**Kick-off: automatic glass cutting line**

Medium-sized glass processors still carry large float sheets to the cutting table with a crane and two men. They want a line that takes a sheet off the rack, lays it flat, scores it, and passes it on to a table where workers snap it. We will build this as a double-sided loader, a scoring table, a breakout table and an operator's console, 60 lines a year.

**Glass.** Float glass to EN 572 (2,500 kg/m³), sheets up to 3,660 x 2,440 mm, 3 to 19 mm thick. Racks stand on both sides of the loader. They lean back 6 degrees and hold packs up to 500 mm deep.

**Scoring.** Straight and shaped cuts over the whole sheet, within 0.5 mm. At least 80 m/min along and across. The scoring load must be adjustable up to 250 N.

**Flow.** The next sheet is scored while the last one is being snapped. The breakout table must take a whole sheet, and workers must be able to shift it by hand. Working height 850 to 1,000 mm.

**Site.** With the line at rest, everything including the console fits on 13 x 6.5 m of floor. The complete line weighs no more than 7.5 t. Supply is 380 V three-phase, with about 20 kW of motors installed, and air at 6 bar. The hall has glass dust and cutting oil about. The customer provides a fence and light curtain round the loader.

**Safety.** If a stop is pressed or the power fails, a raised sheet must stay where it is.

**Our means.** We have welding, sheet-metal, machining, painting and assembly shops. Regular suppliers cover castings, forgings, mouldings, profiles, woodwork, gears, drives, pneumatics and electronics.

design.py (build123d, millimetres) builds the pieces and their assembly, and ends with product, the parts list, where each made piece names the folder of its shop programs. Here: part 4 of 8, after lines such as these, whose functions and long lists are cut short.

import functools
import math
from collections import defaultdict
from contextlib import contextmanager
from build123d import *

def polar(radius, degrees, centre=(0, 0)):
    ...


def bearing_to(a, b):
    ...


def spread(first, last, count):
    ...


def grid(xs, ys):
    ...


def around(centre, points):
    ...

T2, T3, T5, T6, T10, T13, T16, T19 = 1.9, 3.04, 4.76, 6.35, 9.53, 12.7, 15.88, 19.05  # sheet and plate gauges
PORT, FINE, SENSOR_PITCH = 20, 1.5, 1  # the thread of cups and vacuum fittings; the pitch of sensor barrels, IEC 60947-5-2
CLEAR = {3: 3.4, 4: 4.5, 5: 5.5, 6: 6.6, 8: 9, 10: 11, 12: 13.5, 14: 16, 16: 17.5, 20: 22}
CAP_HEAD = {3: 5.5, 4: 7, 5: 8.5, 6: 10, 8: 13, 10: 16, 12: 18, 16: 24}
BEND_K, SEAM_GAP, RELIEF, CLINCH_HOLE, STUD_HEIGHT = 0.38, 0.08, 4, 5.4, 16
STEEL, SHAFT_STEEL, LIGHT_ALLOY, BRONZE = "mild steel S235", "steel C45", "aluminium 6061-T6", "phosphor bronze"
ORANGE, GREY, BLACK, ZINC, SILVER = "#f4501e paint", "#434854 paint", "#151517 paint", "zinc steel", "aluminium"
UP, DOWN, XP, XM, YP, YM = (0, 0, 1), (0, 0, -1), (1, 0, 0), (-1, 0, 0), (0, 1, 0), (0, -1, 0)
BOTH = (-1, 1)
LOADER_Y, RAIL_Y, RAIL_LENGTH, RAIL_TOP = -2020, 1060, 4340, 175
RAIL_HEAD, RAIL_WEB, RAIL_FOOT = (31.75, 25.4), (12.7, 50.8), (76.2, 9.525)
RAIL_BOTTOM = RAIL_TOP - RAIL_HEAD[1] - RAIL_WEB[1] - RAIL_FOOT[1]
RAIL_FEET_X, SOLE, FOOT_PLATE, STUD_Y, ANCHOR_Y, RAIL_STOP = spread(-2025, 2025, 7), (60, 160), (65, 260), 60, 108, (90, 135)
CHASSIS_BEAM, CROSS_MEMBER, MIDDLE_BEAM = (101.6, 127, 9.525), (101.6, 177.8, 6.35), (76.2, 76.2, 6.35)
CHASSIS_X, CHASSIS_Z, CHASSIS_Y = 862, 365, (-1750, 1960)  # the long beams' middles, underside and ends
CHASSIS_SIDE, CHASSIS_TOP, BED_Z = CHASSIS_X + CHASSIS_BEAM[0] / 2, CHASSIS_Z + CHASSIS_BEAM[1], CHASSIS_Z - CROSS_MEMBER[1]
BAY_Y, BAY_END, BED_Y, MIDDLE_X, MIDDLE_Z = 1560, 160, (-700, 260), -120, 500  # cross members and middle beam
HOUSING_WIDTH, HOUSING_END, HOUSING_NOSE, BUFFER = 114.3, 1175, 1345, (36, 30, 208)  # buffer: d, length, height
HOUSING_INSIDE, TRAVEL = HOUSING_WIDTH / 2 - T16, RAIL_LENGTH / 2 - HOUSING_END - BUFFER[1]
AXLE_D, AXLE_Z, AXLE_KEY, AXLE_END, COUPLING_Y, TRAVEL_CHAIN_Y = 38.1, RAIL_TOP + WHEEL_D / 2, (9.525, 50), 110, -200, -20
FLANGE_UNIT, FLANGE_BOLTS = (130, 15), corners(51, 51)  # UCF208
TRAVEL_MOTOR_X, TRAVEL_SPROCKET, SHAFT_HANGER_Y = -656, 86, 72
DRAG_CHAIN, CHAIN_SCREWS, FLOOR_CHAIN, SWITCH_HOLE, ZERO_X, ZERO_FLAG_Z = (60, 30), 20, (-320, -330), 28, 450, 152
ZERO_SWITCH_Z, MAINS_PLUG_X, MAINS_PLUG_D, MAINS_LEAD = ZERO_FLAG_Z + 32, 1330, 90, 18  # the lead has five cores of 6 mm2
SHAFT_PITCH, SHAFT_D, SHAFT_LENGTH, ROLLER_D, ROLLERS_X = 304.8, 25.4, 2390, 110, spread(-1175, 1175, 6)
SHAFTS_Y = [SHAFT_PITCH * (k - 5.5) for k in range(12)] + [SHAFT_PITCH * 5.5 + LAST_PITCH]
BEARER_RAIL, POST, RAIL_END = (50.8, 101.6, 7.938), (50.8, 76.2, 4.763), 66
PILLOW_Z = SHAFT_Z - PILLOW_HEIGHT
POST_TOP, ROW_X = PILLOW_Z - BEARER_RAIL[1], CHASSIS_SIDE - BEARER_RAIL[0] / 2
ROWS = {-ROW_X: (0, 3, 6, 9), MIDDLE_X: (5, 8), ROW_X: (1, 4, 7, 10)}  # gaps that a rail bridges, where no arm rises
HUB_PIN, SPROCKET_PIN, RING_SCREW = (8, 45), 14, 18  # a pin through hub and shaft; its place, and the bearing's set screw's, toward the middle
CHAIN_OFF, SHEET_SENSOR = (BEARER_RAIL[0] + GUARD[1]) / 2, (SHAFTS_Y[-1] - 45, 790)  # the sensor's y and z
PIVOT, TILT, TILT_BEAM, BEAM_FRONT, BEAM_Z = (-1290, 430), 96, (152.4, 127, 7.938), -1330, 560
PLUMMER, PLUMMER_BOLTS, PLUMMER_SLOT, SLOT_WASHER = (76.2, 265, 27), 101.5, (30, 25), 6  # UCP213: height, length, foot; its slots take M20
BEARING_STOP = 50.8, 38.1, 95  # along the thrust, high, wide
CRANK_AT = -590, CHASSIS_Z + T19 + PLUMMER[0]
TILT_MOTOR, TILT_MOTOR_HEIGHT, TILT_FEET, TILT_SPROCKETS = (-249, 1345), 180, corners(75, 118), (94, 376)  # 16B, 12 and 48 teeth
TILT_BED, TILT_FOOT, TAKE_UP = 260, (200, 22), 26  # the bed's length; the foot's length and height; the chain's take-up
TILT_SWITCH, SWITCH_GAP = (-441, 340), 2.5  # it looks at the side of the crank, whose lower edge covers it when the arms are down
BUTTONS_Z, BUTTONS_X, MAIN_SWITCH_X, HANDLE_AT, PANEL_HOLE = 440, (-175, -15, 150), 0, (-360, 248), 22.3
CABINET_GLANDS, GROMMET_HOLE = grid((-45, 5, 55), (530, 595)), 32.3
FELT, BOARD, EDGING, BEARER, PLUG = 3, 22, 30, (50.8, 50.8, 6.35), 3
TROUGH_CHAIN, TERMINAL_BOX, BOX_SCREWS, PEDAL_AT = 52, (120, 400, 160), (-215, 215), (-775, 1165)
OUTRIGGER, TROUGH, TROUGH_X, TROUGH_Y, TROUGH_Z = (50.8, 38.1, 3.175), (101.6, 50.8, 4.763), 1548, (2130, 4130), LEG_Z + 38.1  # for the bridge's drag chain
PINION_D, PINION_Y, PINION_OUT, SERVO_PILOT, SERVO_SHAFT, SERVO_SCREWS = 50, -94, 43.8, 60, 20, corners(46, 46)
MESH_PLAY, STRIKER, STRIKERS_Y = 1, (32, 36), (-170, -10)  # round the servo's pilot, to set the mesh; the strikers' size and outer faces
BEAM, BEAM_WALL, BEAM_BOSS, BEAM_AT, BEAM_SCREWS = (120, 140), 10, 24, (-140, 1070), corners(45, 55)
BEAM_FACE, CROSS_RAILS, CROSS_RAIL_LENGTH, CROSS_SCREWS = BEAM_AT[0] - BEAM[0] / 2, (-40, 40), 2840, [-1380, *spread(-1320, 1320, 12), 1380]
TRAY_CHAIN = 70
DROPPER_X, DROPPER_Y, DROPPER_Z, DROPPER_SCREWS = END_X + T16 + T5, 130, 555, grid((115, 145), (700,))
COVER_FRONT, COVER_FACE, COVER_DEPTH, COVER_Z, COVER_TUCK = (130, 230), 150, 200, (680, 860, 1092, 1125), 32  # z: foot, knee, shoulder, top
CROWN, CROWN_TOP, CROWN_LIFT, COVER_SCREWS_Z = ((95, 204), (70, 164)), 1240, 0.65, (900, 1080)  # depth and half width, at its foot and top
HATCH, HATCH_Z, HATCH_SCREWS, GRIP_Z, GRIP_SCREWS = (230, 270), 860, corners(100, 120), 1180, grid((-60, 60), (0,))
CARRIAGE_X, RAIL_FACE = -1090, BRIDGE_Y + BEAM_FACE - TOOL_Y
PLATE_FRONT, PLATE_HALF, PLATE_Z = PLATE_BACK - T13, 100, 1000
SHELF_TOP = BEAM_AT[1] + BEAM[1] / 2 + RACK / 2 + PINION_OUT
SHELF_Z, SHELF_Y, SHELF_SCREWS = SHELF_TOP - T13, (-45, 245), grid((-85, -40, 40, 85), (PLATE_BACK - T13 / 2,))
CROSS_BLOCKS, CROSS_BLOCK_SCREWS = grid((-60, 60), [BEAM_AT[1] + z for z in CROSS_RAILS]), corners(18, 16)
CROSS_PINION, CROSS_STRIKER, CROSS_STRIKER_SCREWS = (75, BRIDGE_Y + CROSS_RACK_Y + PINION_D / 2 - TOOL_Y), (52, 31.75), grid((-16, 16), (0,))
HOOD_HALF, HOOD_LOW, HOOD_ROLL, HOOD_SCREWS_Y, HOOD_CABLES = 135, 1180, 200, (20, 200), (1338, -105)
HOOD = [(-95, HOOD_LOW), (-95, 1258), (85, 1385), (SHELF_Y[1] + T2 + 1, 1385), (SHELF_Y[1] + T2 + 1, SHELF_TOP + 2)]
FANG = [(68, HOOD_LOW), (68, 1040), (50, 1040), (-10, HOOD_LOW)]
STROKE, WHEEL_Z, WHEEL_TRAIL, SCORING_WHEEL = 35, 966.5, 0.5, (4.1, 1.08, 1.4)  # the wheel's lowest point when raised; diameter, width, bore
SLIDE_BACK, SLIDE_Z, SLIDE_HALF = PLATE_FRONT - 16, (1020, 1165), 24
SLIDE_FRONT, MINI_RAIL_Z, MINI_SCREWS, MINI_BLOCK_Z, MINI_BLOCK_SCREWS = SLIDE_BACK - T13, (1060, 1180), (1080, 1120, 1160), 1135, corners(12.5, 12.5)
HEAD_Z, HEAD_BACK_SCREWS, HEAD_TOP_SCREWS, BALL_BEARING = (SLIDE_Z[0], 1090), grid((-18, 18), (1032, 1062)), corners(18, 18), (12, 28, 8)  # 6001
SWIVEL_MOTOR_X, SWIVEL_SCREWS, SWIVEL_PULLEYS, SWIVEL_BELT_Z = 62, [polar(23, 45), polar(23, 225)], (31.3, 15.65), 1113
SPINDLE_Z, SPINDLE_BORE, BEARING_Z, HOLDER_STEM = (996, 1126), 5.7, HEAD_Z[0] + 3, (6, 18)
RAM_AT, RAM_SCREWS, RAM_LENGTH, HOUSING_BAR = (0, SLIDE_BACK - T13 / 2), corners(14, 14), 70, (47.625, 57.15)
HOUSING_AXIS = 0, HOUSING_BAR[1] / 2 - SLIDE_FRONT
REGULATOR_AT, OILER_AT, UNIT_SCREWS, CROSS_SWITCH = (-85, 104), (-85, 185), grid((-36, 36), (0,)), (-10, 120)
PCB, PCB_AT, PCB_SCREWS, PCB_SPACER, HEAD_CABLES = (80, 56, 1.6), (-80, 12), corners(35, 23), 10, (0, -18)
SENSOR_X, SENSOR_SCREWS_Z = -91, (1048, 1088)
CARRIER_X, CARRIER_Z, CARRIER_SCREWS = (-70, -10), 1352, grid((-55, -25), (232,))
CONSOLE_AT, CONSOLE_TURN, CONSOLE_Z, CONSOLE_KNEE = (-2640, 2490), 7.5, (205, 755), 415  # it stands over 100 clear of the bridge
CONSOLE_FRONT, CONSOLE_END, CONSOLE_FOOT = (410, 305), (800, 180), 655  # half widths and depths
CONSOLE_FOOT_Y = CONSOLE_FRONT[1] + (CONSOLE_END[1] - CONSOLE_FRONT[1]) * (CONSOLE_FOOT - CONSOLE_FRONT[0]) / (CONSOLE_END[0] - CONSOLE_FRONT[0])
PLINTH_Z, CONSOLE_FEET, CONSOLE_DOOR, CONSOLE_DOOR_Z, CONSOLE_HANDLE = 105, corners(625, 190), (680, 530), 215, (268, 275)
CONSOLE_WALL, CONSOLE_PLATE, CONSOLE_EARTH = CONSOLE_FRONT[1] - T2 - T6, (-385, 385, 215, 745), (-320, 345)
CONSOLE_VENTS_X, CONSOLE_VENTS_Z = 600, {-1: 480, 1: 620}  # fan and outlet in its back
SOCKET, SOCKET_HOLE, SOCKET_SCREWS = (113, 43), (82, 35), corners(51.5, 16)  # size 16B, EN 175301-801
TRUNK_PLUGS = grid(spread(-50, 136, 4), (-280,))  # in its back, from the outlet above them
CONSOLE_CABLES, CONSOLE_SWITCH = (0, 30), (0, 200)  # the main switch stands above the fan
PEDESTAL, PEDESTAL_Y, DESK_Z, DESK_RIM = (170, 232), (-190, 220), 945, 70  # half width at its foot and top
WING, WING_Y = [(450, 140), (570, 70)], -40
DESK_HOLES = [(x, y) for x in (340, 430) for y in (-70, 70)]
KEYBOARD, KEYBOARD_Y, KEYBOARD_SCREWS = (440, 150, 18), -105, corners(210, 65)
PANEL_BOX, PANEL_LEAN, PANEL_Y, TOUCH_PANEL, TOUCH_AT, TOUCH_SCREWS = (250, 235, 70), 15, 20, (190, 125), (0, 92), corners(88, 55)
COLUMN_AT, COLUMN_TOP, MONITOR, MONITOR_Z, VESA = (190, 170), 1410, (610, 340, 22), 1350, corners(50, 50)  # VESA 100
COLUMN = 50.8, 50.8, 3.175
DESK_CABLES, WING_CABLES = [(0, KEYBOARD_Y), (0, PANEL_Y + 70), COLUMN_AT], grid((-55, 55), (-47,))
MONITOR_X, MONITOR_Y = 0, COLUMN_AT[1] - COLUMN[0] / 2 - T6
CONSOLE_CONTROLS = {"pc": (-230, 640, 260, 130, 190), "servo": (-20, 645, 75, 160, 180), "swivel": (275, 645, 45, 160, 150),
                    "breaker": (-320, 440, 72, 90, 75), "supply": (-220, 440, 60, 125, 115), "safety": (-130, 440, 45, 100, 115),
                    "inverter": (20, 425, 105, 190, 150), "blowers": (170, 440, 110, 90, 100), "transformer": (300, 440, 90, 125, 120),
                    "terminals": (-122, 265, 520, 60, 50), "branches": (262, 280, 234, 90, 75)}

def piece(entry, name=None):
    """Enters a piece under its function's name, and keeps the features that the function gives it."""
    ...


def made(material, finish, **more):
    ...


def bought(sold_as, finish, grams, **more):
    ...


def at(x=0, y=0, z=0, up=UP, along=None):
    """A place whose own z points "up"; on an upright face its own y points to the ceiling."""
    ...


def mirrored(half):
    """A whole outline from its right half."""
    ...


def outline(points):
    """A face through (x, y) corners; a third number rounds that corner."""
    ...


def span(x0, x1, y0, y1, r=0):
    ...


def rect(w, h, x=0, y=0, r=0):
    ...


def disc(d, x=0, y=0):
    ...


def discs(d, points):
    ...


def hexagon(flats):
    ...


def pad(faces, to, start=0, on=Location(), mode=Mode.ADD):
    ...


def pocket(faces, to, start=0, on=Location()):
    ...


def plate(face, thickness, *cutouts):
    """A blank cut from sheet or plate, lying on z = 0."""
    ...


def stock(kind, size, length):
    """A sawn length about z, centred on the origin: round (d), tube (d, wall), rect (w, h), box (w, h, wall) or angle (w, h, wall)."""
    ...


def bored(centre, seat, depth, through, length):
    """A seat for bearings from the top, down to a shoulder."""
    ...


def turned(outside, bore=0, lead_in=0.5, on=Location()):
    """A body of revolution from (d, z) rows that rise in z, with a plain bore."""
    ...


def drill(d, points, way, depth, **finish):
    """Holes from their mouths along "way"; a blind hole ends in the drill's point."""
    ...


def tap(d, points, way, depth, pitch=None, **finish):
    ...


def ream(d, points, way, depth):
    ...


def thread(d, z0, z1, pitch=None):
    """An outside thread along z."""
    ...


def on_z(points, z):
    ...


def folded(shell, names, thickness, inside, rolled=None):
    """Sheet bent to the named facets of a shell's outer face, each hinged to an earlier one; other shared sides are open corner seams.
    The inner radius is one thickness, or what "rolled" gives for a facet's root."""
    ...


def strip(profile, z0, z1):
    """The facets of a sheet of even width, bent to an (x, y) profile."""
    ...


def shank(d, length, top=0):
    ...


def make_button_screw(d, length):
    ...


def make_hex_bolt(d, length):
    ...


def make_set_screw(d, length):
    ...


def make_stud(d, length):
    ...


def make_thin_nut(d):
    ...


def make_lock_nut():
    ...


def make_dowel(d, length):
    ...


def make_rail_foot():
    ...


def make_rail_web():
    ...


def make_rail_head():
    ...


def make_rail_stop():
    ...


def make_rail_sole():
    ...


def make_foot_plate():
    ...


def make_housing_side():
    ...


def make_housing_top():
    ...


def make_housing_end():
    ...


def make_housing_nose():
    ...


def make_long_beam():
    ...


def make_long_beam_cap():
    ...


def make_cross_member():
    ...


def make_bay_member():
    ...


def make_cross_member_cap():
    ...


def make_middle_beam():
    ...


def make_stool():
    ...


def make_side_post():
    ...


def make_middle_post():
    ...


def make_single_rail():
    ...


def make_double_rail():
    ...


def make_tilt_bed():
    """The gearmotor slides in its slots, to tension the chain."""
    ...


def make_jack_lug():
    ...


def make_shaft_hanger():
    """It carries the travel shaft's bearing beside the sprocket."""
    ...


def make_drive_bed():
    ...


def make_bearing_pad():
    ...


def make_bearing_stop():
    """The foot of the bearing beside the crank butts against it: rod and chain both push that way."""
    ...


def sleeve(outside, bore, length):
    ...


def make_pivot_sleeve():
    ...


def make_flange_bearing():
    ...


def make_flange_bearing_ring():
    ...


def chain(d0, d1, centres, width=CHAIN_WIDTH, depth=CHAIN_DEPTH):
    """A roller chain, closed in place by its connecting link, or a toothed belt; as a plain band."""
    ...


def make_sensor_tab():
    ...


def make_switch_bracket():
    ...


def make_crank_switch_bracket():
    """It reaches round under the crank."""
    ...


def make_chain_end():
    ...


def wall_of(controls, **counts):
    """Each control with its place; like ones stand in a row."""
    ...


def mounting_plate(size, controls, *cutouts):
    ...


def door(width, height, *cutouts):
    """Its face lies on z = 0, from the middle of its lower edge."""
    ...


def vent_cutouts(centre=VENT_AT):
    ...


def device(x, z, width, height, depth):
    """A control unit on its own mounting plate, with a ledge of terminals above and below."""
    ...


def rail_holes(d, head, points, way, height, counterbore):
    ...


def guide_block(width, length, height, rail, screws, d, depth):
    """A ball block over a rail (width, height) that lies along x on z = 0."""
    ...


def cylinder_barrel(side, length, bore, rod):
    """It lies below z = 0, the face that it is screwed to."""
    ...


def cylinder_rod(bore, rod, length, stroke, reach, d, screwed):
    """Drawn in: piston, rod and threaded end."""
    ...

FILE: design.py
GUIDE_20, GUIDE_15 = "linear guide HGR20 with two blocks HGH20CA", "miniature linear guide MGN15H, 120 long"


@bought(GUIDE_20, "chrome", 6300)
def make_cross_rail():
    with BuildPart() as part:
        pad(rect(CROSS_RAIL_LENGTH, 20), 17.5)
        rail_holes(5, CAP_HEAD[5], [(x, 0, 17.5) for x in CROSS_SCREWS], DOWN, 17.5, 8.5)
    return part.part


@bought(GUIDE_20, "steel", 300)
def make_cross_block():
    with BuildPart() as part:
        guide_block(44, 77.5, 30, (20, 17.5), CROSS_BLOCK_SCREWS, 5, 6)
    return part.part


@made(STEEL, BLACK)
def make_chain_dropper():
    """It hangs from the far end plate, and carries the chain's moving end."""
    with BuildPart() as part:
        folded(strip([(0, DROPPER_SCREWS[0][1] + 15), (0, DROPPER_Z - T5), (-75, DROPPER_Z - T5)], -30, 30), [0, 1], T5, (-20, DROPPER_Z + 20, 0))
        drill(CLEAR[6], [(0, z, y - DROPPER_Y) for y, z in DROPPER_SCREWS], XM, T5)
        drill(CLEAR[6], [(TROUGH_X - TROUGH_CHAIN - DROPPER_X + s * CHAIN_SCREWS, DROPPER_Z, 0) for s in BOTH], YM, T5)
    return part.part


@bought("nylon cable bush 32, domed", "#e9e9ec plastic", 25, material="PA6")
def make_cable_bush():
    with BuildPart() as part:
        turned([(32, -T16), (32, 0), (56, 0), (52, 12), (38, 22)], 24, 0)
    return part.part


# ---------------------------------------------------------------- end covers: x outward from the end plate's inner face
def cover_shell():
    (corner, front), face, depth, (foot, knee, shoulder, top), rim = COVER_FRONT, COVER_FACE, COVER_DEPTH, COVER_Z, 1
    tucked = corner + (depth - corner) * COVER_TUCK / (front - face)
    shell = {"face": [(depth, -face, foot), (depth, face, foot), (depth, face, shoulder), (depth, -face, shoulder)],
             "shoulder": [(depth, -face, shoulder), (depth, face, shoulder), (corner, front, top), (corner, -front, top)],
             "top": [(corner, -front, top), (corner, front, top), (rim, front, top), (rim, -front, top)]}
    for s in BOTH:
        shell["corner", s] = [(depth, s * face, foot), (depth, s * face, shoulder), (corner, s * front, top), (corner, s * front, knee), (tucked, s * (front - COVER_TUCK), foot)]
        shell["front", s] = [(corner, s * front, knee), (corner, s * front, top), (rim, s * front, top), (rim, s * front, knee)]
        root, toe = Vector(corner, s * front, knee), Vector(tucked, s * (front - COVER_TUCK), foot)
        shell["tuck", s] = [root + (toe - root).normalized() * RELIEF, (corner - RELIEF, s * front, knee), (rim, s * front, knee), (rim, s * (front - COVER_TUCK), foot), toe]
    return shell


@made(STEEL, ORANGE)
def make_end_cover():
    with BuildPart() as part:
        folded(cover_shell(), ["face"] + [(name, s) for name in ("corner", "front", "tuck") for s in BOTH], T2, (0, 0, HATCH_Z))
        pocket(rect(HATCH[0] - 60, HATCH[1] - 60, 0, HATCH_Z, 10), 0, -T2, at(COVER_DEPTH, up=XP))
        drill(CLINCH_HOLE, [(COVER_DEPTH, y, HATCH_Z + z) for y, z in HATCH_SCREWS], XM, T2)
        for s, way in ((-1, YM), (1, YP)):
            pocket([disc(CLEAR[6], -s * T16 / 2, z) for z in COVER_SCREWS_Z], 0, -T2, at(0, s * COVER_FRONT[1], 0, way))
    return part.part


@made(STEEL, ORANGE)
def make_end_cover_lid():
    depth, wide = CROWN[0]
    with BuildPart() as part:
        folded(cover_shell(), ["top", "shoulder"], T2, (0, 0, HATCH_Z))
        pocket(span(0, depth - 8, 3 - wide, wide - 3), COVER_Z[3], COVER_Z[3] - T2)
    return part.part


def crown_face():
    """The middle of the grip, on the crown's leaning face."""
    (low, _), (high, _), foot = *CROWN, COVER_Z[3] + CROWN_LIFT
    return at(low + (high - low) * (GRIP_Z - foot) / (CROWN_TOP - foot), 0, GRIP_Z, XP) * Rot(bearing_to((foot, low), (CROWN_TOP, high)), 0, 0)


@made(STEEL, ORANGE)
def make_end_cover_crown():
    ((low, wide), (high, narrow)), foot = CROWN, COVER_Z[3] + CROWN_LIFT
    shell = {"face": [(low, -wide, foot), (low, wide, foot), (high, narrow, CROWN_TOP), (high, -narrow, CROWN_TOP)], "top": on_z(grid((1,), (-narrow, narrow)) + grid((high,), (narrow, -narrow)), CROWN_TOP),
             **{s: [(low, s * wide, foot), (high, s * narrow, CROWN_TOP), (1, s * narrow, CROWN_TOP), (1, s * wide, foot)] for s in BOTH}}
    with BuildPart() as part:
        folded(shell, ["face", "top", -1, 1], T2, (0, 0, GRIP_Z))
        pocket(discs(CLEAR[5], GRIP_SCREWS), 1, -T2 - 1, crown_face())
    return part.part


@made(STEEL, BLACK)
def make_hatch():
    with BuildPart() as part:
        plate(rect(*HATCH, r=6), T2, *discs(CLEAR[4], HATCH_SCREWS))
    return part.part


@bought("bow handle 120, black polyamide, M5", "black plastic", 50)
def make_cover_grip():
    with BuildPart() as part:
        pad(outline(mirrored([(48, 20, 6), (48, 0), (74, 0), (68, 32, 12)])), 13, -13, at(up=YM))
        tap(5, on_z(GRIP_SCREWS, 0), UP, 12)
    return part.part


# ---------------------------------------------------------------- carriage
@made(LIGHT_ALLOY, SILVER)
def make_carriage_plate():
    with BuildPart() as part:
        plate(span(-PLATE_HALF, PLATE_HALF, PLATE_Z, SHELF_Z), T13)
        drill(CLEAR[5], [(x + u, z + v, T13) for x, z in CROSS_BLOCKS for u, v in CROSS_BLOCK_SCREWS], DOWN, T13)
        tap(3, on_z(grid((0,), MINI_SCREWS), T13), DOWN, T13)
        tap(4, on_z(grid((SENSOR_X,), SENSOR_SCREWS_Z), T13), DOWN, T13)
        tap(5, on_z(around((0, BEAM_AT[1]), CROSS_STRIKER_SCREWS), T13), DOWN, T13)
        tap(6, [(x, SHELF_Z, T13 / 2) for x, _ in SHELF_SCREWS], YM, 14, blind=True)
    return part.part


@made(LIGHT_ALLOY, SILVER)
def make_carriage_striker():
    with BuildPart() as part:
        stock("rect", (CROSS_STRIKER[1], T19), CROSS_STRIKER[0])
        drill(CLEAR[5], [(0, T19 / 2, z) for z, _ in CROSS_STRIKER_SCREWS], YM, T19)
    return part.part


@made(LIGHT_ALLOY, SILVER)
def make_carriage_shelf():
    with BuildPart() as part:
        plate(span(T2 - HOOD_HALF, HOOD_HALF - T2, *SHELF_Y), T13, disc(SERVO_PILOT + MESH_PLAY, *CROSS_PINION), disc(14, *RAM_AT), disc(36, *HEAD_CABLES))
        drill(CLEAR[6], on_z(SHELF_SCREWS, T13), DOWN, T13)
        tap(4, on_z(around(RAM_AT, RAM_SCREWS), T13), DOWN, T13)
        tap(3, on_z(around(PCB_AT, PCB_SCREWS), T13), DOWN, T13)
        tap(5, on_z(around(REGULATOR_AT, UNIT_SCREWS) + around(OILER_AT, UNIT_SCREWS) + CARRIER_SCREWS, T13), DOWN, T13)
        tap(6, on_z(around(CROSS_PINION, SERVO_SCREWS), T13), DOWN, T13)
        tap(12, [(*CROSS_SWITCH, T13)], DOWN, T13, SENSOR_PITCH)
        for s, way in ((-1, XP), (1, XM)):
            tap(5, [(s * (HOOD_HALF - T2), y, T13 / 2) for y in HOOD_SCREWS_Y], way, 10, blind=True)
    return part.part


@made(STEEL, BLACK)
def make_chain_carrier():
    back, seat = RAIL_FACE + BEAM[0] + TRAY_CHAIN + DRAG_CHAIN[0] / 2 + 8, CARRIER_Z - DRAG_CHAIN[1]
    with BuildPart() as part:
        folded(strip([(SHELF_Y[1] - 25, SHELF_Z - T3), (back, SHELF_Z - T3), (back, seat), (back - 72, seat)], *CARRIER_X), [1, 0, 2], T3, (back - 20, seat - 50, 0))
        drill(CLEAR[5], [(y, SHELF_Z, x) for x, y in CARRIER_SCREWS], YM, T3)
        drill(CLEAR[6], [(RAIL_FACE + BEAM[0] + TRAY_CHAIN + s * CHAIN_SCREWS, seat, sum(CARRIER_X) / 2) for s in BOTH], YM, T3)
    return part.part


@made(STEEL, ORANGE)
def make_hood():
    with BuildPart() as part:
        folded(strip(HOOD, T2 - HOOD_HALF, HOOD_HALF - T2), [2, 3, 1, 0], T2, (100, SHELF_TOP, 0), {1: HOOD_ROLL - T2})
        pocket(span(HOOD_LOW, HOOD_CABLES[0] + 18, HOOD_CABLES[1] - 18, HOOD_CABLES[1] + 18), 0, -T2, at(HOOD[-1][0], up=XP))  # it lifts off over the cables
    return part.part


@made(STEEL, ORANGE)
def make_hood_cheek():
    with BuildPart() as part:
        plate(outline([*HOOD[:2], (*HOOD[2], HOOD_ROLL), HOOD[3], (HOOD[3][0], HOOD_LOW), *FANG]), T2, *discs(CLEAR[5], grid(HOOD_SCREWS_Y, (SHELF_Z + T13 / 2,))))
    return part.part


@bought("proportional pressure regulator 0 to 6 bar, with 5/2 valve, 24 V 4 W", SILVER, 450)
def make_pressure_regulator():
    with BuildPart() as part:
        plate(rect(86, 50, r=4), 4, *discs(CLEAR[5], UNIT_SCREWS))
        pad(rect(50, 50, r=3), 60, 4)
        pad(rect(44, 36, r=3), 92, 60)
    return part.part


@bought("cutting oil reservoir 0.2 l, with solenoid valve 24 V 3 W", SILVER, 420)
def make_oiler():
    with BuildPart() as part:
        plate(rect(86, 50, r=4), 4, *discs(CLEAR[5], UNIT_SCREWS))
        turned([(40, 4), (40, 24), (60, 28), (60, 96), (30, 102), (30, 110)])
    return part.part


@made("FR4", "green plastic")
def make_head_board():
    with BuildPart() as part:
        plate(rect(*PCB[:2]), PCB[2], *discs(3.2, PCB_SCREWS))
    return part.part


@bought("hexagon spacer M3 x 10, male and female", "brass", 2)
def make_board_spacer():
    with BuildPart() as part:
        shank(3, 6)
        thread(3, 0, -6)
        pad(hexagon(5.5), PCB_SPACER)
        tap(3, [(0, 0, PCB_SPACER)], DOWN, 7)
    return part.part


@bought("photoelectric glass edge sensor 24 V PNP, on its holder", "chrome", 260)
def make_edge_sensor():
    """It is screwed to a face at y = 0."""
    low, high = SENSOR_SCREWS_Z
    with BuildPart() as part:
        pad(span(-6, 6, -8, 0), high + 8, low - 8)
        pad(span(-6, 6, -44, 0), low - 8, low - 20)
        turned([(16, WHEEL_Z + 4), (28, WHEEL_Z + 10), (28, low - 20)], on=Pos(0, -30, 0))
        drill(CLEAR[4], [(0, -8, z) for z in SENSOR_SCREWS_Z], YP, 8)
    return part.part


# ---------------------------------------------------------------- scoring head
@bought(GUIDE_15, "steel", 130)
def make_head_rail():
    with BuildPart() as part:
        pad(rect(MINI_RAIL_Z[1] - MINI_RAIL_Z[0], 15), 10)
        rail_holes(3, CAP_HEAD[3], [(z - sum(MINI_RAIL_Z) / 2, 0, 10) for z in MINI_SCREWS], DOWN, 10, 4.5)
    return part.part


@bought(GUIDE_15, "steel", 90)
def make_head_block():
    with BuildPart() as part:
        guide_block(32, 59, 16, (15, 10), MINI_BLOCK_SCREWS, 3, 4)
    return part.part


RAM = "low-friction pneumatic cylinder, bore 25, stroke 35"


@bought(RAM, SILVER, 230)
def make_head_cylinder():
    with BuildPart() as part:
        cylinder_barrel(40, RAM_LENGTH, 25, 10)
        drill(CLEAR[4], on_z(RAM_SCREWS, 0), DOWN, RAM_LENGTH)
    return part.part


@bought(RAM, "chrome", 70)
def make_head_piston():
    with BuildPart() as part:
        cylinder_rod(25, 10, RAM_LENGTH, STROKE, SHELF_TOP - SLIDE_Z[1], 6, 10)
    return part.part


@made(LIGHT_ALLOY, SILVER)
def make_head_slide():
    with BuildPart() as part:
        plate(span(-SLIDE_HALF, SLIDE_HALF, *SLIDE_Z), T13)
        drill(CLEAR[3], on_z(around((0, MINI_BLOCK_Z), MINI_BLOCK_SCREWS), T13), DOWN, T13)
        drill(CLEAR[5], on_z(HEAD_BACK_SCREWS, T13), DOWN, T13)
        tap(6, [(0, SLIDE_Z[1], T13 / 2)], YM, 12, blind=True)
    return part.part


@made(LIGHT_ALLOY, SILVER)
def make_head_housing():
    (low, high), seat = HEAD_Z, BALL_BEARING[1]
    with BuildPart() as part:
        stock("rect", HOUSING_BAR, high - low)
        bored(HOUSING_AXIS, seat, high - BEARING_Z, seat - 3, high - low)
        tap(4, on_z(around(HOUSING_AXIS, HEAD_TOP_SCREWS), (high - low) / 2), DOWN, 10, blind=True)
        tap(5, [(x, HOUSING_BAR[1] / 2, z - (low + high) / 2) for x, z in HEAD_BACK_SCREWS], YM, 12, blind=True)
    return part.part


@made(LIGHT_ALLOY, SILVER)
def make_head_plate():
    with BuildPart() as part:
        plate(span(-SLIDE_HALF, SWIVEL_MOTOR_X + 24, -24, 24, 4), T6, disc(BALL_BEARING[1] - 4), disc(31.5, SWIVEL_MOTOR_X))
        drill(CLEAR[4], on_z(HEAD_TOP_SCREWS, T6), DOWN, T6)
        drill(CLEAR[5], on_z(around((SWIVEL_MOTOR_X, 0), SWIVEL_SCREWS), T6), DOWN, T6)  # wide, to tension the belt
    return part.part


@piece({"bought": "BEARING 6001"})
def make_spindle_bearing():
    with BuildPart() as part:
        turned([(27.4, 0), (28, 0.3), (28, 7.7), (27.4, 8)], 17.2, 0)
    return part.part


@piece({"bought": "BEARING 6001"})
def make_spindle_bearing_ring():
    with BuildPart() as part:
        turned([(17.1, 0), (17.1, 8)], 12, 0)
    return part.part


@made(LIGHT_ALLOY, SILVER)
def make_bearing_spacer():
    _, seat, width = BALL_BEARING
    with BuildPart() as part:
        sleeve(seat - 0.1, seat - 4, HEAD_Z[1] - BEARING_Z - 2 * width)
    return part.part


@made("stainless steel 303", "steel")
def make_spindle():
    """The oil runs down its bore to the wheel holder."""
    (low, high), d, (stem, socket) = SPINDLE_Z, BALL_BEARING[0], HOLDER_STEM
    with BuildPart() as part:
        turned([(21, low), (22, low + 0.5), (22, HEAD_Z[0] - 2), (16, HEAD_Z[0] - 2), (16, BEARING_Z), (d, BEARING_Z), (d, high - 0.5), (d - 1, high)], SPINDLE_BORE, 0)
        ream(stem, [(0, 0, low)], UP, socket + 2)
        tap(4, [(11, 0, low + socket / 2)], XM, 9)
    return part.part


WHEEL_SET = "diamond scoring wheel 4.1 x 1.08, 145 deg, on its pin in a holder with a stem of 6"


@bought(WHEEL_SET, "steel", 20)
def make_wheel_holder():
    """The oil runs into the wheel's slot."""
    (stem, socket), (d, width, bore) = HOLDER_STEM, SCORING_WHEEL
    with BuildPart() as part:
        turned([(8, WHEEL_Z + 1), (12, WHEEL_Z + 9), (12, SPINDLE_Z[0]), (stem - 0.02, SPINDLE_Z[0]), (stem - 0.02, SPINDLE_Z[0] + socket - 0.5), (stem - 1, SPINDLE_Z[0] + socket)])
        pocket(disc(2), SPINDLE_Z[0] + socket, WHEEL_Z + d)
        pocket(span(stem / 2 - 0.5, stem, -stem, stem), SPINDLE_Z[0] + socket - 4, SPINDLE_Z[0] + 4)  # the set screw's flat
        pocket(rect(width + 0.1, 12), WHEEL_Z + d + 0.5, WHEEL_Z)
        pad(disc(bore - 0.04), 2, -2, at(0, WHEEL_TRAIL, WHEEL_Z + d / 2, XP))
    return part.part


@bought(WHEEL_SET, "blackened steel", 0.1)
def make_scoring_wheel():
    d, width, bore = SCORING_WHEEL
    with BuildPart() as part:
        turned([(d - 0.34, -width / 2), (d, 0), (d - 0.34, width / 2)], bore, 0)
    return part.part


SWIVEL_SERVO = "servo motor 100 W 220 V, 40 flange, 17-bit encoder"


@bought(SWIVEL_SERVO, "chrome", 450)
def make_swivel_servo():
    with BuildPart() as part:
        pad(rect(40, 40, r=3), 0, -62)
        pad(disc(38), -62, -84)
        pad(disc(30), 2.5)
        pad([rect(10, 14, 24, y, 2) for y in (-9, 9)], -40, -60)  # power and encoder sockets
        pocket(disc(8.1), 2.5, -30)
        tap(4, on_z(SWIVEL_SCREWS, 0), DOWN, 9)
    return part.part


@bought(SWIVEL_SERVO, "steel", 22)
def make_swivel_servo_shaft():
    with BuildPart() as part:
        pad(disc(8), 28, -29.9)
    return part.part


def timing_pulley(d, bore, hub):
    """Its belt is centred on z = 0, between two flanges."""
    turned(hub + [(hub[-1][0], -4.5), (d + 4, -4.5), (d + 4, -3.5), (d, -3.5), (d, 3.5), (d + 4, 3.5), (d + 4, 4.5)], bore, 0)
    tap(3, [(hub[-1][0] / 2, 0, -9)], XM, (hub[-1][0] - bore) / 2 + 0.5)


@bought("timing pulley T2.5, 40 teeth, bore 12", SILVER, 30)
def make_spindle_pulley():
    with BuildPart() as part:
        timing_pulley(SWIVEL_PULLEYS[0], BALL_BEARING[0], [(16, HEAD_Z[1] - SWIVEL_BELT_Z), (16, -15), (22, -15)])
    return part.part


@bought("timing pulley T2.5, 20 teeth, bore 8", SILVER, 8)
def make_swivel_pulley():
    with BuildPart() as part:
        timing_pulley(SWIVEL_PULLEYS[1], 8, [(16, -13)])
    return part.part


@bought("timing belt T2.5 x 6, 80 teeth", "black rubber", 3)
def make_swivel_belt():
    with BuildPart() as part:
        chain(*SWIVEL_PULLEYS, SWIVEL_MOTOR_X, 6, 1.3)
    return part.part


# ---------------------------------------------------------------- console
def console_shell():
    (x0, y0), (x1, y1), (low, high), foot = CONSOLE_FRONT, CONSOLE_END, CONSOLE_Z, (CONSOLE_FOOT, CONSOLE_FOOT_Y)
    shell = {"top": on_z(mirrored([(x0, -y0), (x1, -y1), (x1, y1), (x0, y0)]), high)}
    for t in BOTH:
        shell["face", t] = [(-x0, t * y0, low), (x0, t * y0, low), (x0, t * y0, high), (-x0, t * y0, high)]
        shell["end", t] = [(t * x1, -y1, CONSOLE_KNEE), (t * x1, y1, CONSOLE_KNEE), (t * x1, y1, high), (t * x1, -y1, high)]
        shell["slope", t] = [(t * x1, -y1, CONSOLE_KNEE), (t * x1, y1, CONSOLE_KNEE), (t * foot[0], foot[1], low), (t * foot[0], -foot[1], low)]
        for s in BOTH:
            shell["wing", t, s] = [(s * x0, t * y0, low), (s * foot[0], t * foot[1], low), (s * x1, t * y1, CONSOLE_KNEE), (s * x1, t * y1, high), (s * x0, t * y0, high)]
    return shell


def console_sheet(*facets):
    folded(console_shell(), list(facets), T2, (0, 0, CONSOLE_KNEE))


def console_controls():
    return wall_of(CONSOLE_CONTROLS, servo=3)


def console_plan():
    x, y = CONSOLE_FRONT
    return mirrored([(x, -y), (CONSOLE_FOOT, -CONSOLE_FOOT_Y), (CONSOLE_FOOT, CONSOLE_FOOT_Y), (x, y)])


def socket_place():
    """The middle of the sloping end."""
    top, foot = (CONSOLE_END[0], CONSOLE_KNEE), (CONSOLE_FOOT, CONSOLE_Z[0])
    return at((top[0] + foot[0]) / 2, 0, (top[1] + foot[1]) / 2, XP) * Rot(90 - bearing_to(foot, top), 0, 0)


def vent_place(s):
    """On a slanted wing of the back."""
    slant = bearing_to(CONSOLE_FRONT, CONSOLE_END)
    y = CONSOLE_FRONT[1] + (CONSOLE_VENTS_X - CONSOLE_FRONT[0]) * math.tan(math.radians(slant))
    return at(s * CONSOLE_VENTS_X, y, CONSOLE_VENTS_Z[s], YP) * Rot(0, s * slant, 0)


def trunk_places():
    return [vent_place(1) * Pos(*plug) * Rot(0, 0, 90) for plug in TRUNK_PLUGS]


def socket_cutouts(*seats):
    for seat in seats:
        pocket([rect(*SOCKET_HOLE, r=4), *discs(CLEAR[4], SOCKET_SCREWS)], 1, -T2 - 1, seat)


@made(STEEL, ORANGE)
def make_console_front():
    with BuildPart() as part:
        console_sheet(("face", -1), ("wing", -1, -1), ("wing", -1, 1))
        pocket(rect(CONSOLE_DOOR[0] - 50, CONSOLE_DOOR[1] - 44, 0, CONSOLE_DOOR_Z + CONSOLE_DOOR[1] / 2, 10), 0, -T2, at(0, -CONSOLE_FRONT[1], 0, YM))
        drill(CLINCH_HOLE, [(CONSOLE_DOOR[0] / 2 - 13, -CONSOLE_FRONT[1], CONSOLE_DOOR_Z + 60)], YP, T2)
    return part.part


@made(STEEL, ORANGE)
def make_console_back():
    with BuildPart() as part:
        console_sheet(("face", 1), ("wing", 1, -1), ("wing", 1, 1))
        for s in BOTH:
            pocket(vent_cutouts((0, 0)), 1, -T2 - 1, vent_place(s))
        pocket(disc(PANEL_HOLE, *CONSOLE_SWITCH), 1, -T2 - 1, vent_place(-1))
        socket_cutouts(*trunk_places())
    return part.part


@made(STEEL, ORANGE)
def make_console_plate():
    with BuildPart() as part:
        mounting_plate(CONSOLE_PLATE, console_controls())
    return part.part


@made(STEEL, ORANGE)
def make_console_end():
    with BuildPart() as part:
        console_sheet(("end", 1), ("slope", 1))
        socket_cutouts(socket_place())
    return part.part


@made(STEEL, ORANGE)
def make_console_blind_end():
    with BuildPart() as part:
        console_sheet(("end", 1), ("slope", 1))
    return part.part


@made(STEEL, ORANGE)
def make_console_top():
    with BuildPart() as part:
        console_sheet("top")
        pocket(rect(240, 240, *CONSOLE_CABLES, 20), CONSOLE_Z[1], CONSOLE_Z[1] - T2)
    return part.part


@made(STEEL, BLACK)
def make_console_floor():
    with BuildPart() as part:
        plate(outline(console_plan()), T3)
    return part.part


@made(STEEL, BLACK)
def make_plinth_half():
    plan = console_plan()
    with BuildPart() as part:
        folded(strip(plan[-3:] + plan[:4], PLINTH_Z, CONSOLE_Z[0] - T3), [2, 1, 3, 4], T2, (0, 0, PLINTH_Z))
    return part.part


@made(STEEL, BLACK)
def make_plinth_sole():
    with BuildPart() as part:
        plate(outline(mirrored([(CONSOLE_FOOT_Y, CONSOLE_FOOT), (CONSOLE_FOOT_Y + 20, CONSOLE_FOOT - 64)])), T13)
        tap(12, [(y, x, T13) for x, y in CONSOLE_FEET if x > 0], DOWN, T13)
    return part.part


@bought("levelling foot M12 x 120, base 70", ZINC, 220)
def make_console_foot():
    with BuildPart() as part:
        turned([(70, 0), (70, 6), (34, 18), (12, 21), (12, 125)])
        thread(12, 30, 125)
    return part.part


@made(STEEL, ORANGE)
def make_console_door():
    with BuildPart() as part:
        door(*CONSOLE_DOOR, disc(PANEL_HOLE, *CONSOLE_HANDLE))
    return part.part


def connector(gland=at(0, 0, 64)):
    """Bulkhead housing and hood of size 16B."""
    pad(rect(*SOCKET, r=4), 26)
    pad(rect(93, SOCKET[1], r=8), 84, 26)
    turned([(30, 20), (30, 48)], on=gland)
    tap(4, on_z(SOCKET_SCREWS, 0), UP, 9)


@bought("mains inlet size 16B, 380 V 80 A, three phases, neutral and earth, with its plug", "#a9a4a6 paint", 600)
def make_mains_inlet():
    with BuildPart() as part:
        connector(at(0, 0, 58, YM))
    return part.part


@bought("heavy-duty terminal plug size 16B, 72 poles 10 A", "#a9a4a6 paint", 600)
def make_trunk_terminal():
    with BuildPart() as part:
        connector()
    return part.part


@bought("heavy-duty terminal plug size 16B, 9 poles 40 A and 12 poles 10 A", "#a9a4a6 paint", 600)
def make_servo_terminal():
    with BuildPart() as part:
        connector()
    return part.part


@bought("heavy-duty terminal plug size 16B, 16 poles 16 A 500 V", "#a9a4a6 paint", 600)
def make_motor_terminal():
    with BuildPart() as part:
        connector()
    return part.part


@bought("heavy-duty terminal plug size 16B, four screened modules of 8 poles", "#a9a4a6 paint", 600)
def make_encoder_terminal():
    with BuildPart() as part:
        connector()
    return part.part


def pedestal_shell():
    (foot, top), low = PEDESTAL, CONSOLE_Z[1]
    shell = {"top": on_z(grid((-top,), PEDESTAL_Y) + grid((top,), PEDESTAL_Y[::-1]), DESK_Z)}
    for s, y in zip(BOTH, PEDESTAL_Y):
        shell["face", s] = [(-foot, y, low), (foot, y, low), (top, y, DESK_Z), (-top, y, DESK_Z)]
        shell["side", s] = [(s * foot, PEDESTAL_Y[0], low), (s * foot, PEDESTAL_Y[1], low), (s * top, PEDESTAL_Y[1], DESK_Z), (s * top, PEDESTAL_Y[0], DESK_Z)]
    return shell


@made(STEEL, BLACK)
def make_pedestal():
    with BuildPart() as part:
        folded(pedestal_shell(), ["top", ("face", -1), ("face", 1)], T3, (0, 0, DESK_Z - 50))
        pocket(discs(GROMMET_HOLE, DESK_CABLES), DESK_Z, DESK_Z - T3)
        drill(CLINCH_HOLE, on_z(around((0, KEYBOARD_Y), KEYBOARD_SCREWS), DESK_Z), DOWN, T3)
    return part.part


def pedestal_side_face():
    """The middle of the leaning side's upper edge."""
    return at(PEDESTAL[1], sum(PEDESTAL_Y) / 2, DESK_Z, XP) * Rot(bearing_to((CONSOLE_Z[1], PEDESTAL[0]), (DESK_Z, PEDESTAL[1])), 0, 0)


@made(STEEL, BLACK)
def make_pedestal_side():
    with BuildPart() as part:
        folded(pedestal_shell(), [("side", 1)], T3, (0, 0, DESK_Z - 50))
        pocket(discs(GROMMET_HOLE, WING_CABLES), 1, -T3 - 1, pedestal_side_face())
    return part.part


@made(STEEL, BLACK)
def make_desk_wing():
    (foot, top), low = PEDESTAL, DESK_Z - DESK_RIM
    plan, under = [(top, -WING[0][1])] + [(x, -y) for x, y in WING] + WING[::-1] + [(top, WING[0][1])], top - (top - foot) * DESK_RIM / (DESK_Z - CONSOLE_Z[1])
    shell = {"top": on_z(plan, DESK_Z)}
    for k, (a, b) in enumerate(zip(plan, plan[1:])):
        relief = (Vector(*b) - Vector(*a)).normalized() * RELIEF
        first, last = ([(x, y, DESK_Z), (under, y, low)] if x == top else [Vector(x, y, DESK_Z) + relief * s, (x, y, DESK_Z - 4 * RELIEF), (x, y, low)] for (x, y), s in ((a, 1), (b, -1)))
        shell[k] = first + last[::-1]
    with BuildPart() as part:
        folded(shell, ["top", 0, 4, 1, 3, 2], T2, (400, 0, low))
        pocket(discs(PANEL_HOLE, DESK_HOLES), DESK_Z, DESK_Z - T2)
    return part.part


@bought("industrial keyboard with trackball, USB", "#26282c plastic", 1100)
def make_keyboard():
    width, depth, height = KEYBOARD
    with BuildPart() as part:
        pad(rect(width, depth, r=10), height - 4)
        pad([rect(17, 17, x, y) for x, y in grid(spread(-190, 90, 15), spread(-44, 44, 5))], height, height - 4)
        turned([(40, height - 4), (32, height + 4), (14, height + 9)], on=Pos(155, 0))
        drill(CLEAR[4], on_z(KEYBOARD_SCREWS, 0), UP, height - 4)
        pocket(disc(40), 3)  # the lead leaves underneath
    return part.part


def panel_face():
    """The middle of the lower edge of the touch panel's leaning housing."""
    return at(0, PANEL_Y, DESK_Z + 0.5, YM) * Rot(-PANEL_LEAN, 0, 0)


@made(STEEL, BLACK)
def make_panel_housing():
    (width, height, depth), foot = PANEL_BOX, DESK_Z + 0.5
    (top_y, top_z), half = polar(height, 90 - PANEL_LEAN, (PANEL_Y, foot)), width / 2
    back = top_y + depth / 2
    shell = {"face": [(-half, PANEL_Y, foot), (half, PANEL_Y, foot), (half, top_y, top_z), (-half, top_y, top_z)], "top": [(-half, top_y, top_z), (half, top_y, top_z), (half, back, top_z), (-half, back, top_z)],
             **{s: [(s * half, PANEL_Y, foot), (s * half, top_y, top_z), (s * half, back, top_z), (s * half, back, foot)] for s in BOTH}}
    with BuildPart() as part:
        folded(shell, ["face", "top", -1, 1], T2, (0, back - 5, foot + 50))
        pocket([rect(150, 90, *TOUCH_AT, 4), *discs(CLEAR[4], around(TOUCH_AT, TOUCH_SCREWS))], 1, -T2 - 1, panel_face())
    return part.part


@bought("touch panel 7 inch, 24 V 8 W", "#d3dbe6 plastic", 600)
def make_touch_panel():
    with BuildPart() as part:
        pad(rect(*TOUCH_PANEL, r=5), 10)
        pocket(rect(154, 87), 10, 9)
        pad(rect(146, 86), 0, -28)
        tap(4, on_z(TOUCH_SCREWS, 0), UP, 8)
    return part.part


@made(STEEL, BLACK)
def make_column_foot():
    with BuildPart() as part:
        plate(span(-60, 34, -60, 42, 6), T6, disc(38))
    return part.part


@made(STEEL, BLACK)
def make_monitor_column():
    with BuildPart() as part:
        stock("box", COLUMN, COLUMN_TOP - DESK_Z - T6)
    return part.part


@bought("tube plug 50.8 x 50.8, with cable hole", "black plastic", 10, material="LDPE")
def make_column_plug():
    side, _, wall = COLUMN
    with BuildPart() as part:
        pad(rect(side, side, r=1.5 * wall), PLUG)
        pad(rect(side - 2 * wall, side - 2 * wall, r=0.5 * wall), 0, -8)
        pocket(disc(26), PLUG, -8)
    return part.part


@made(STEEL, BLACK)
def make_monitor_plate():
    with BuildPart() as part:
        plate(span(MONITOR_X - 65, COLUMN_AT[0] + 20, -60, 60, 6), T6, *discs(CLEAR[4], around((MONITOR_X, 0), VESA)))
    return part.part


@bought("monitor 27 inch, 220 V 30 W, VESA 100", "#c9d6e4 plastic", 4200)
def make_monitor():
    width, height, depth = MONITOR
    with BuildPart() as part:
        pad(rect(300, 200, r=20), 16)
        pad(rect(width, height, r=5), 16 + depth, 16)
        pocket(rect(width - 16, height - 24, 0, 4), 16 + depth, 15 + depth)
        tap(4, on_z(VESA, 0), UP, 10)
    return part.part


@bought("industrial PC 24 V 60 W, with four-axis motion card and 32 inputs and outputs", "#59606b paint", 4500)
def make_industrial_pc():
    with BuildPart() as part:
        device(*CONSOLE_CONTROLS["pc"])
    return part.part


@bought("starter group: two motor circuit breakers with contactors 9 A, 24 V coils", "#8d9299 plastic", 1200)
def make_blower_starters():
    with BuildPart() as part:
        device(*CONSOLE_CONTROLS["blowers"])
    return part.part


@bought("electronic servo transformer 380 V to 220 V, 4 kVA", SILVER, 1800)
def make_servo_transformer():
    with BuildPart() as part:
        device(*CONSOLE_CONTROLS["transformer"])
    return part.part


@bought("servo drive 100 W 220 V, 1.6 A, 5.8 A peak, with safe torque off", "#d9d9dc plastic", 900)
def make_swivel_drive():
    with BuildPart() as part:
        device(*CONSOLE_CONTROLS["swivel"])
    return part.part


@bought("servo drive 1 kW 220 V, 7.6 A, 23 A peak, with safe torque off", "#d9d9dc plastic", 1600)
def make_servo_drive():
    with BuildPart() as part:
        device(*CONSOLE_CONTROLS["servo"])
    return part.part


# ---------------------------------------------------------------- how the pieces go together
PLACES, BODIES, BOXES = defaultdict(list), defaultdict(list, frame=[]), {}
JOINS, JOINTS, LOOPS, COUPLES, STOPS, DRIVES, TOOLS, CARRIES, BENDS, CABLES = ([] for _ in range(10))
ORDER = []
_steps = [ORDER]
OWN, BACK = "along its own z", "against its own z"


@functools.cache
def box_of(part):
    box = part.bounding_box()
    return [Vector(x, y, z) for x in (box.min.X, box.max.X) for y in (box.min.Y, box.max.Y) for z in (box.min.Z, box.max.Z)]


def touching(a, b):
    laps = sorted(min(p[1], q[1]) - max(p[0], q[0]) for p, q in zip(BOXES[a], BOXES[b]))
    return laps[0] > -0.7 and laps[1] > -0.7 and laps[2] > 3


def numbers(vector):
    return [round(value, 4) + 0.0 for value in vector]

class Link:
    """A body that moves as one, and the frame in which its pieces are placed."""

    def __init__(self, body, frame=Location()):
        self.body, self.frame = body, frame

    def child(self, body):
        return Link(body, self.frame)

    def moved(self, place):
        return Link(self.body, self.frame * place)

    def point(self, *point):
        return numbers((self.frame * Pos(*point)).position)

    def way(self, way):
        return numbers((self.frame * Pos(*way)).position - self.frame.position)

    def put(self, part, *places, way=UP, step=None, **joins):
        """Adds a copy at each place, coming from "way"; weld, press, glue and so on list what it is joined to where it touches."""
        copies, steps = [], {}
        for place in places:
            here = self.frame * place
            PLACES[part.label].append(here)
            copies.append(copy := f"{part.label}-{len(PLACES[part.label])}")
            BODIES[self.body].append(copy)
            BOXES[copy] = [(min(values), max(values)) for values in zip(*(Plane(here).from_local_coords(p) for p in box_of(part)))]
            JOINS.extend([copy, other, kind] for kind, others in joins.items() for other in others if touching(copy, other))
            source = Link(self.body, here).way(UP if way == OWN else DOWN) if way in (OWN, BACK) else self.way(way)
            steps.setdefault(tuple(source), []).append(copy)
        _steps[-1].extend({"put": names, **(step or {"from": list(source)})} for source, names in steps.items())
        return copies

    def screw(self, part, *places):
        """Screws on what moves are set with threadlocker."""
        return self.put(part, *places, way=OWN)

    def joint(self, kind, name, on, point, axis, **more):
        JOINTS.append({"name": name, "type": kind, "on": on.body, "moves": self.body, "at": self.point(*point), "axis": self.way(axis), **more})

    def loop(self, other, point, axis):
        LOOPS.append({"between": [self.body, other.body], "at": self.point(*point), "axis": self.way(axis)})

    def through(self, *points):
        """Points of a cable's way on this body."""
        return [(self.body, Vector(self.point(*point))) for point in points]


@contextmanager
def aside(name, link, way=UP, **more):
    """What is put in here is built on the bench, and then fitted as one."""
    _steps.append(steps := [])
    yield
    _steps.pop()
    _steps[-1] += [{"group": name, "steps": steps}, {"put": [f"@{name}"], **(more or {"from": link.way(way)})}]


@contextmanager
def as_one():
    """The parts of a bought unit go in together."""
    _steps.append(steps := [])
    yield
    _steps.pop()
    _steps[-1].append({**steps[0], "put": [copy for step in steps for copy in step["put"]]})


def with_travel(steps):
    """Gives each step the length of its way in, from where it is clear of what stands there. Returns the steps' copies."""
    there, groups = [], {}
    for step in steps:
        if "group" in step:
            groups["@" + step["group"]] = with_travel(step["steps"])
            continue
        copies = [copy for name in step["put"] for copy in groups.get(name, [name])]
        if "from" in step and "travel" not in step:
            axis = max(range(3), key=lambda k: abs(step["from"][k]))
            rate, step["travel"] = step["from"][axis], 10
            in_line = lambda a, b: all(a[k][0] < b[k][1] and b[k][0] < a[k][1] for k in range(3) if k != axis)
            for copy in copies:
                box, clear = BOXES[copy], 0
                laps = (sorted(((BOXES[other][axis][0] - box[axis][1]) / rate, (BOXES[other][axis][1] - box[axis][0]) / rate)) for other in there if in_line(box, BOXES[other]))
                for start, end in sorted(laps):
                    clear = max(clear, end) if start < clear + 3 else clear
                step["travel"] = max(step["travel"], math.ceil(clear) + 2)
        there += copies
    return there


def cable(d, finish, *stretches):
    """A cable through corner points, each corner rounded to a little over three diameters."""
    points = [point for stretch in stretches for point in stretch]
    runs = [b[1] - a[1] for a, b in zip(points, points[1:])]
    backs = [0] + [3.5 * d * math.tan(math.radians(a.get_angle(b)) / 2) for a, b in zip(runs, runs[1:])] + [0]
    room = [min(1, run.length / max(a + b, 1e-6)) for run, a, b in zip(runs, backs, backs[1:])]
    backs = [back * min(a, b) for back, a, b in zip(backs, [1] + room, room + [1])]
    through = []
    for (body, a), (other, b), run, first, last in zip(points, points[1:], runs, backs, backs[1:]):
        way = run.normalized()
        through.append([body, numbers(a + way * first), numbers(way)])
        if run.length - first - last > 1:
            through.append([other, numbers(b - way * last), numbers(way)])
    CABLES.append({"d": d, "finish": finish, "through": through})


def beside(points, across, up):
    """A way that keeps its distance from another: "across" is level and "up" points up where that one starts."""
    ways = [(b[1] - a[1]).normalized() for a, b in zip(points, points[1:])]
    side = ways[0].cross(Vector(UP)).normalized()
    offset, moved = side * across + side.cross(ways[0]) * up, []
    for (body, point), before, after in zip(points, ways[:1] + ways, ways + ways[-1:]):
        mitre = (before + after).normalized()
        moved.append((body, point + offset - before * (offset.dot(mitre) / before.dot(mitre))))
        offset -= mitre * 2 * offset.dot(mitre)
    return moved


GROUND = Link("frame")
WOUND = {"in_place": "threaded"}


LOADER = Link("loader", Pos(0, LOADER_Y, 0))
SIDES = {"near": LOADER, "far": LOADER.moved(Rot(0, 0, 180))}


def upright(point, y, angle=0):
    """A place across the loader at (x, z), its own z toward -y, turned up by an angle."""
    return at(point[0], y, point[1], YM) * Rot(0, 0, angle)


def faces_of(point, y, half):
    """The two places at the ends of a pivot, each looking outward."""
    return at(point[0], y - half, point[1], YM), at(point[0], y + half, point[1], YP)


def chain_drive(follows, drive, driven, driver, belt):
    COUPLES.append({"follows": follows, "drive": drive, "between": driven + driver, "belt": belt[0]})


def fit_chain_end(link, place, through=0):
    """It is screwed into a plate, or through a thin flange into lock nuts."""
    link.put(make_chain_end(), place, way=OWN)
    link.screw(make_button_screw(6, 16 if through else 12), *[place * Pos(0, s * CHAIN_SCREWS, 3) for s in BOTH])
    if through:
        way_out = [link.moved(place).way(move) for move in ((0, 0, -15), (-120, 0, 0))]
        link.put(make_lock_nut(), *[place * at(0, s * CHAIN_SCREWS, -through, DOWN) for s in BOTH], step={"path": way_out})


def pin_hubs(link, shaft, xs, y, z):
    link.put(make_dowel(*HUB_PIN), *[at(x, y, z - HUB_PIN[1] / 2) for x in xs], press=shaft)


def lay_rails():
    heads, stops = [], []
    for name, s in (("near rail", -1), ("far rail", 1)):
        track = GROUND.moved(Pos(0, LOADER_Y + s * RAIL_Y, 0))
        studs = grid(RAIL_FEET_X, (-STUD_Y, STUD_Y))
        track.put(make_foot_plate(), *[at(x) for x in RAIL_FEET_X])
        track.screw(make_stud(16, 100), *[at(x, y, 101) for x, y in studs])
        track.screw(make_thin_nut(16), *[at(x, y, RAIL_BOTTOM - T10 - 8) for x, y in studs])
        with aside(name, track):
            foot = track.put(make_rail_foot(), at(0, 0, RAIL_BOTTOM + RAIL_FOOT[1] / 2, XP))
            track.put(make_rail_sole(), *[at(x, 0, RAIL_BOTTOM - T10) for x in RAIL_FEET_X], way=DOWN, weld=foot)
            web = track.put(make_rail_web(), at(0, 0, RAIL_BOTTOM + RAIL_FOOT[1] + RAIL_WEB[1] / 2, XP), weld=foot)
            heads += track.put(make_rail_head(), at(0, 0, RAIL_TOP - RAIL_HEAD[1] / 2, XP), weld=web)
            if s > 0:
                track.put(make_switch_bracket(), *[at(ZERO_X + k * (TRAVEL - 50), RAIL_HEAD[0] / 2, ZERO_FLAG_Z) for k in (-1, 0, 1)], way=YP, weld=heads)  # flags for zero and both ends
            stops += track.put(make_rail_stop(), at(-RAIL_LENGTH / 2, 0, RAIL_BOTTOM, XM), at(RAIL_LENGTH / 2, 0, RAIL_BOTTOM, XP), way=OWN, weld=foot + web + heads)
        track.screw(make_thin_nut(16), *[at(x, y, RAIL_BOTTOM) for x, y in studs])
    return heads, stops


def weld_chassis():
    """Returns the long beams."""
    put = LOADER.put
    beams = put(make_long_beam(), *[at(s * CHASSIS_X, sum(CHASSIS_Y) / 2, CHASSIS_Z + CHASSIS_BEAM[1] / 2, YM) for s in BOTH])
    put(make_long_beam_cap(), *[at(s * CHASSIS_X, CHASSIS_Y[1], CHASSIS_Z + CHASSIS_BEAM[1] / 2, YP) for s in BOTH], way=YP, weld=beams)
    sides, tops = [], []
    for y in (-RAIL_Y, RAIL_Y):
        tops += (top := put(make_housing_top(), at(0, y, CHASSIS_Z - T10), way=DOWN, weld=beams))
        sides += (pair := put(make_housing_side(), *faces_of((0, 0), y, HOUSING_INSIDE), way=DOWN, weld=beams + top))
        put(make_housing_end(), at(T10 - HOUSING_END, y, 0, XM), at(HOUSING_END - T10, y, 0, XP), way=OWN, weld=pair)
        put(make_pivot_sleeve(), *[at(s * PIVOT[0], y, PIVOT[1], YM) for s in BOTH], way=YM, weld=pair)
        put(make_housing_nose(), *faces_of((0, 0), y, 0), weld=pair)
    middle = CHASSIS_Z - CROSS_MEMBER[1] / 2
    members = put(make_cross_member(), *[at(0, y, middle, XP) for y in BED_Y], way=DOWN, weld=beams)
    put(make_drive_bed(), at(0, 0, BED_Z), weld=members)
    put(make_cross_member_cap(), *[at(s * CHASSIS_SIDE, y, middle, way) for y in BED_Y for s, way in ((-1, XM), (1, XP))], way=OWN, weld=members)
    for side in SIDES.values():
        members += side.put(make_bay_member(), at((BAY_END - CHASSIS_SIDE) / 2, BAY_Y, middle, XP), way=DOWN, weld=beams)
        side.put(make_cross_member_cap(), at(-CHASSIS_SIDE, BAY_Y, middle, XM), at(BAY_END, BAY_Y, middle, XP), way=OWN, weld=members)
        bed = side.put(make_tilt_bed(), at(0, 0, BED_Z), weld=members + sides)
        side.put(make_jack_lug(), at(TILT_MOTOR[0] - TILT_BED / 2, TILT_MOTOR[1], 0, XM), way=OWN, weld=bed)
        side.put(make_crank_switch_bracket(), at(TILT_SWITCH[0], up=XP), way=YM, weld=sides)
        side.put(make_bearing_pad(), *[at(CRANK_AT[0], y, CHASSIS_Z) for y in (RAIL_Y, BAY_Y)], weld=members + tops)
        side.put(make_bearing_stop(), at(CRANK_AT[0] + (PLUMMER[1] + BEARING_STOP[0]) / 2, RAIL_Y, CHASSIS_Z + BEARING_STOP[1] / 2, YM), weld=tops + sides)
    put(make_switch_bracket(), at(ZERO_X, RAIL_Y + HOUSING_WIDTH / 2, ZERO_SWITCH_Z), way=YP, weld=sides)
    put(make_shaft_hanger(), upright((0, 0), SHAFT_HANGER_Y + T16), way=DOWN, weld=beams)
    stools = put(make_stool(), *[at(MIDDLE_X, y, (CHASSIS_Z + MIDDLE_Z) / 2) for y in (-BAY_Y, -RAIL_Y, BED_Y[1], RAIL_Y, BAY_Y)], weld=members + tops)
    spine = put(make_middle_beam(), at(MIDDLE_X, sum(CHASSIS_Y) / 2 + 5, MIDDLE_Z + MIDDLE_BEAM[1] / 2, YM), weld=stools)
    for x, gaps in ROWS.items():
        doubles = [SHAFTS_Y[k] + SHAFT_PITCH / 2 for k in gaps]
        singles = [y for k, y in enumerate(SHAFTS_Y) if k not in gaps and k - 1 not in gaps]
        post, base = (make_middle_post(), MIDDLE_Z + MIDDLE_BEAM[1]) if x == MIDDLE_X else (make_side_post(), CHASSIS_TOP)
        posts = put(post, *[at(x, y, (base + POST_TOP) / 2) for y in doubles + singles], weld=beams + spine)
        for rail, ys in ((make_double_rail(), doubles), (make_single_rail(), singles)):
            rails = put(rail, *[at(x, y, PILLOW_Z - BEARER_RAIL[1] / 2, YM if x > 0 else YP) for y in ys], weld=posts)
        if x == MIDDLE_X:
            put(make_sensor_tab(), at(x + BEARER_RAIL[0] / 2, *SHEET_SENSOR), way=XP, weld=rails)
    return beams


def fit_flange_bearing(link, seat):
    with as_one():
        LOADER.put(make_flange_bearing(), seat, way=OWN)
        link.put(make_flange_bearing_ring(), seat)
    LOADER.screw(make_hex_bolt(14, 30), *[seat * Pos(*bolt, FLANGE_UNIT[1]) for bolt in FLANGE_BOLTS])


def lock_rings(link, *seats):
    link.screw(make_set_screw(6, 8), *[seat * at(AXLE_D / 2 + 8, 0, 43, XP) for seat in seats])
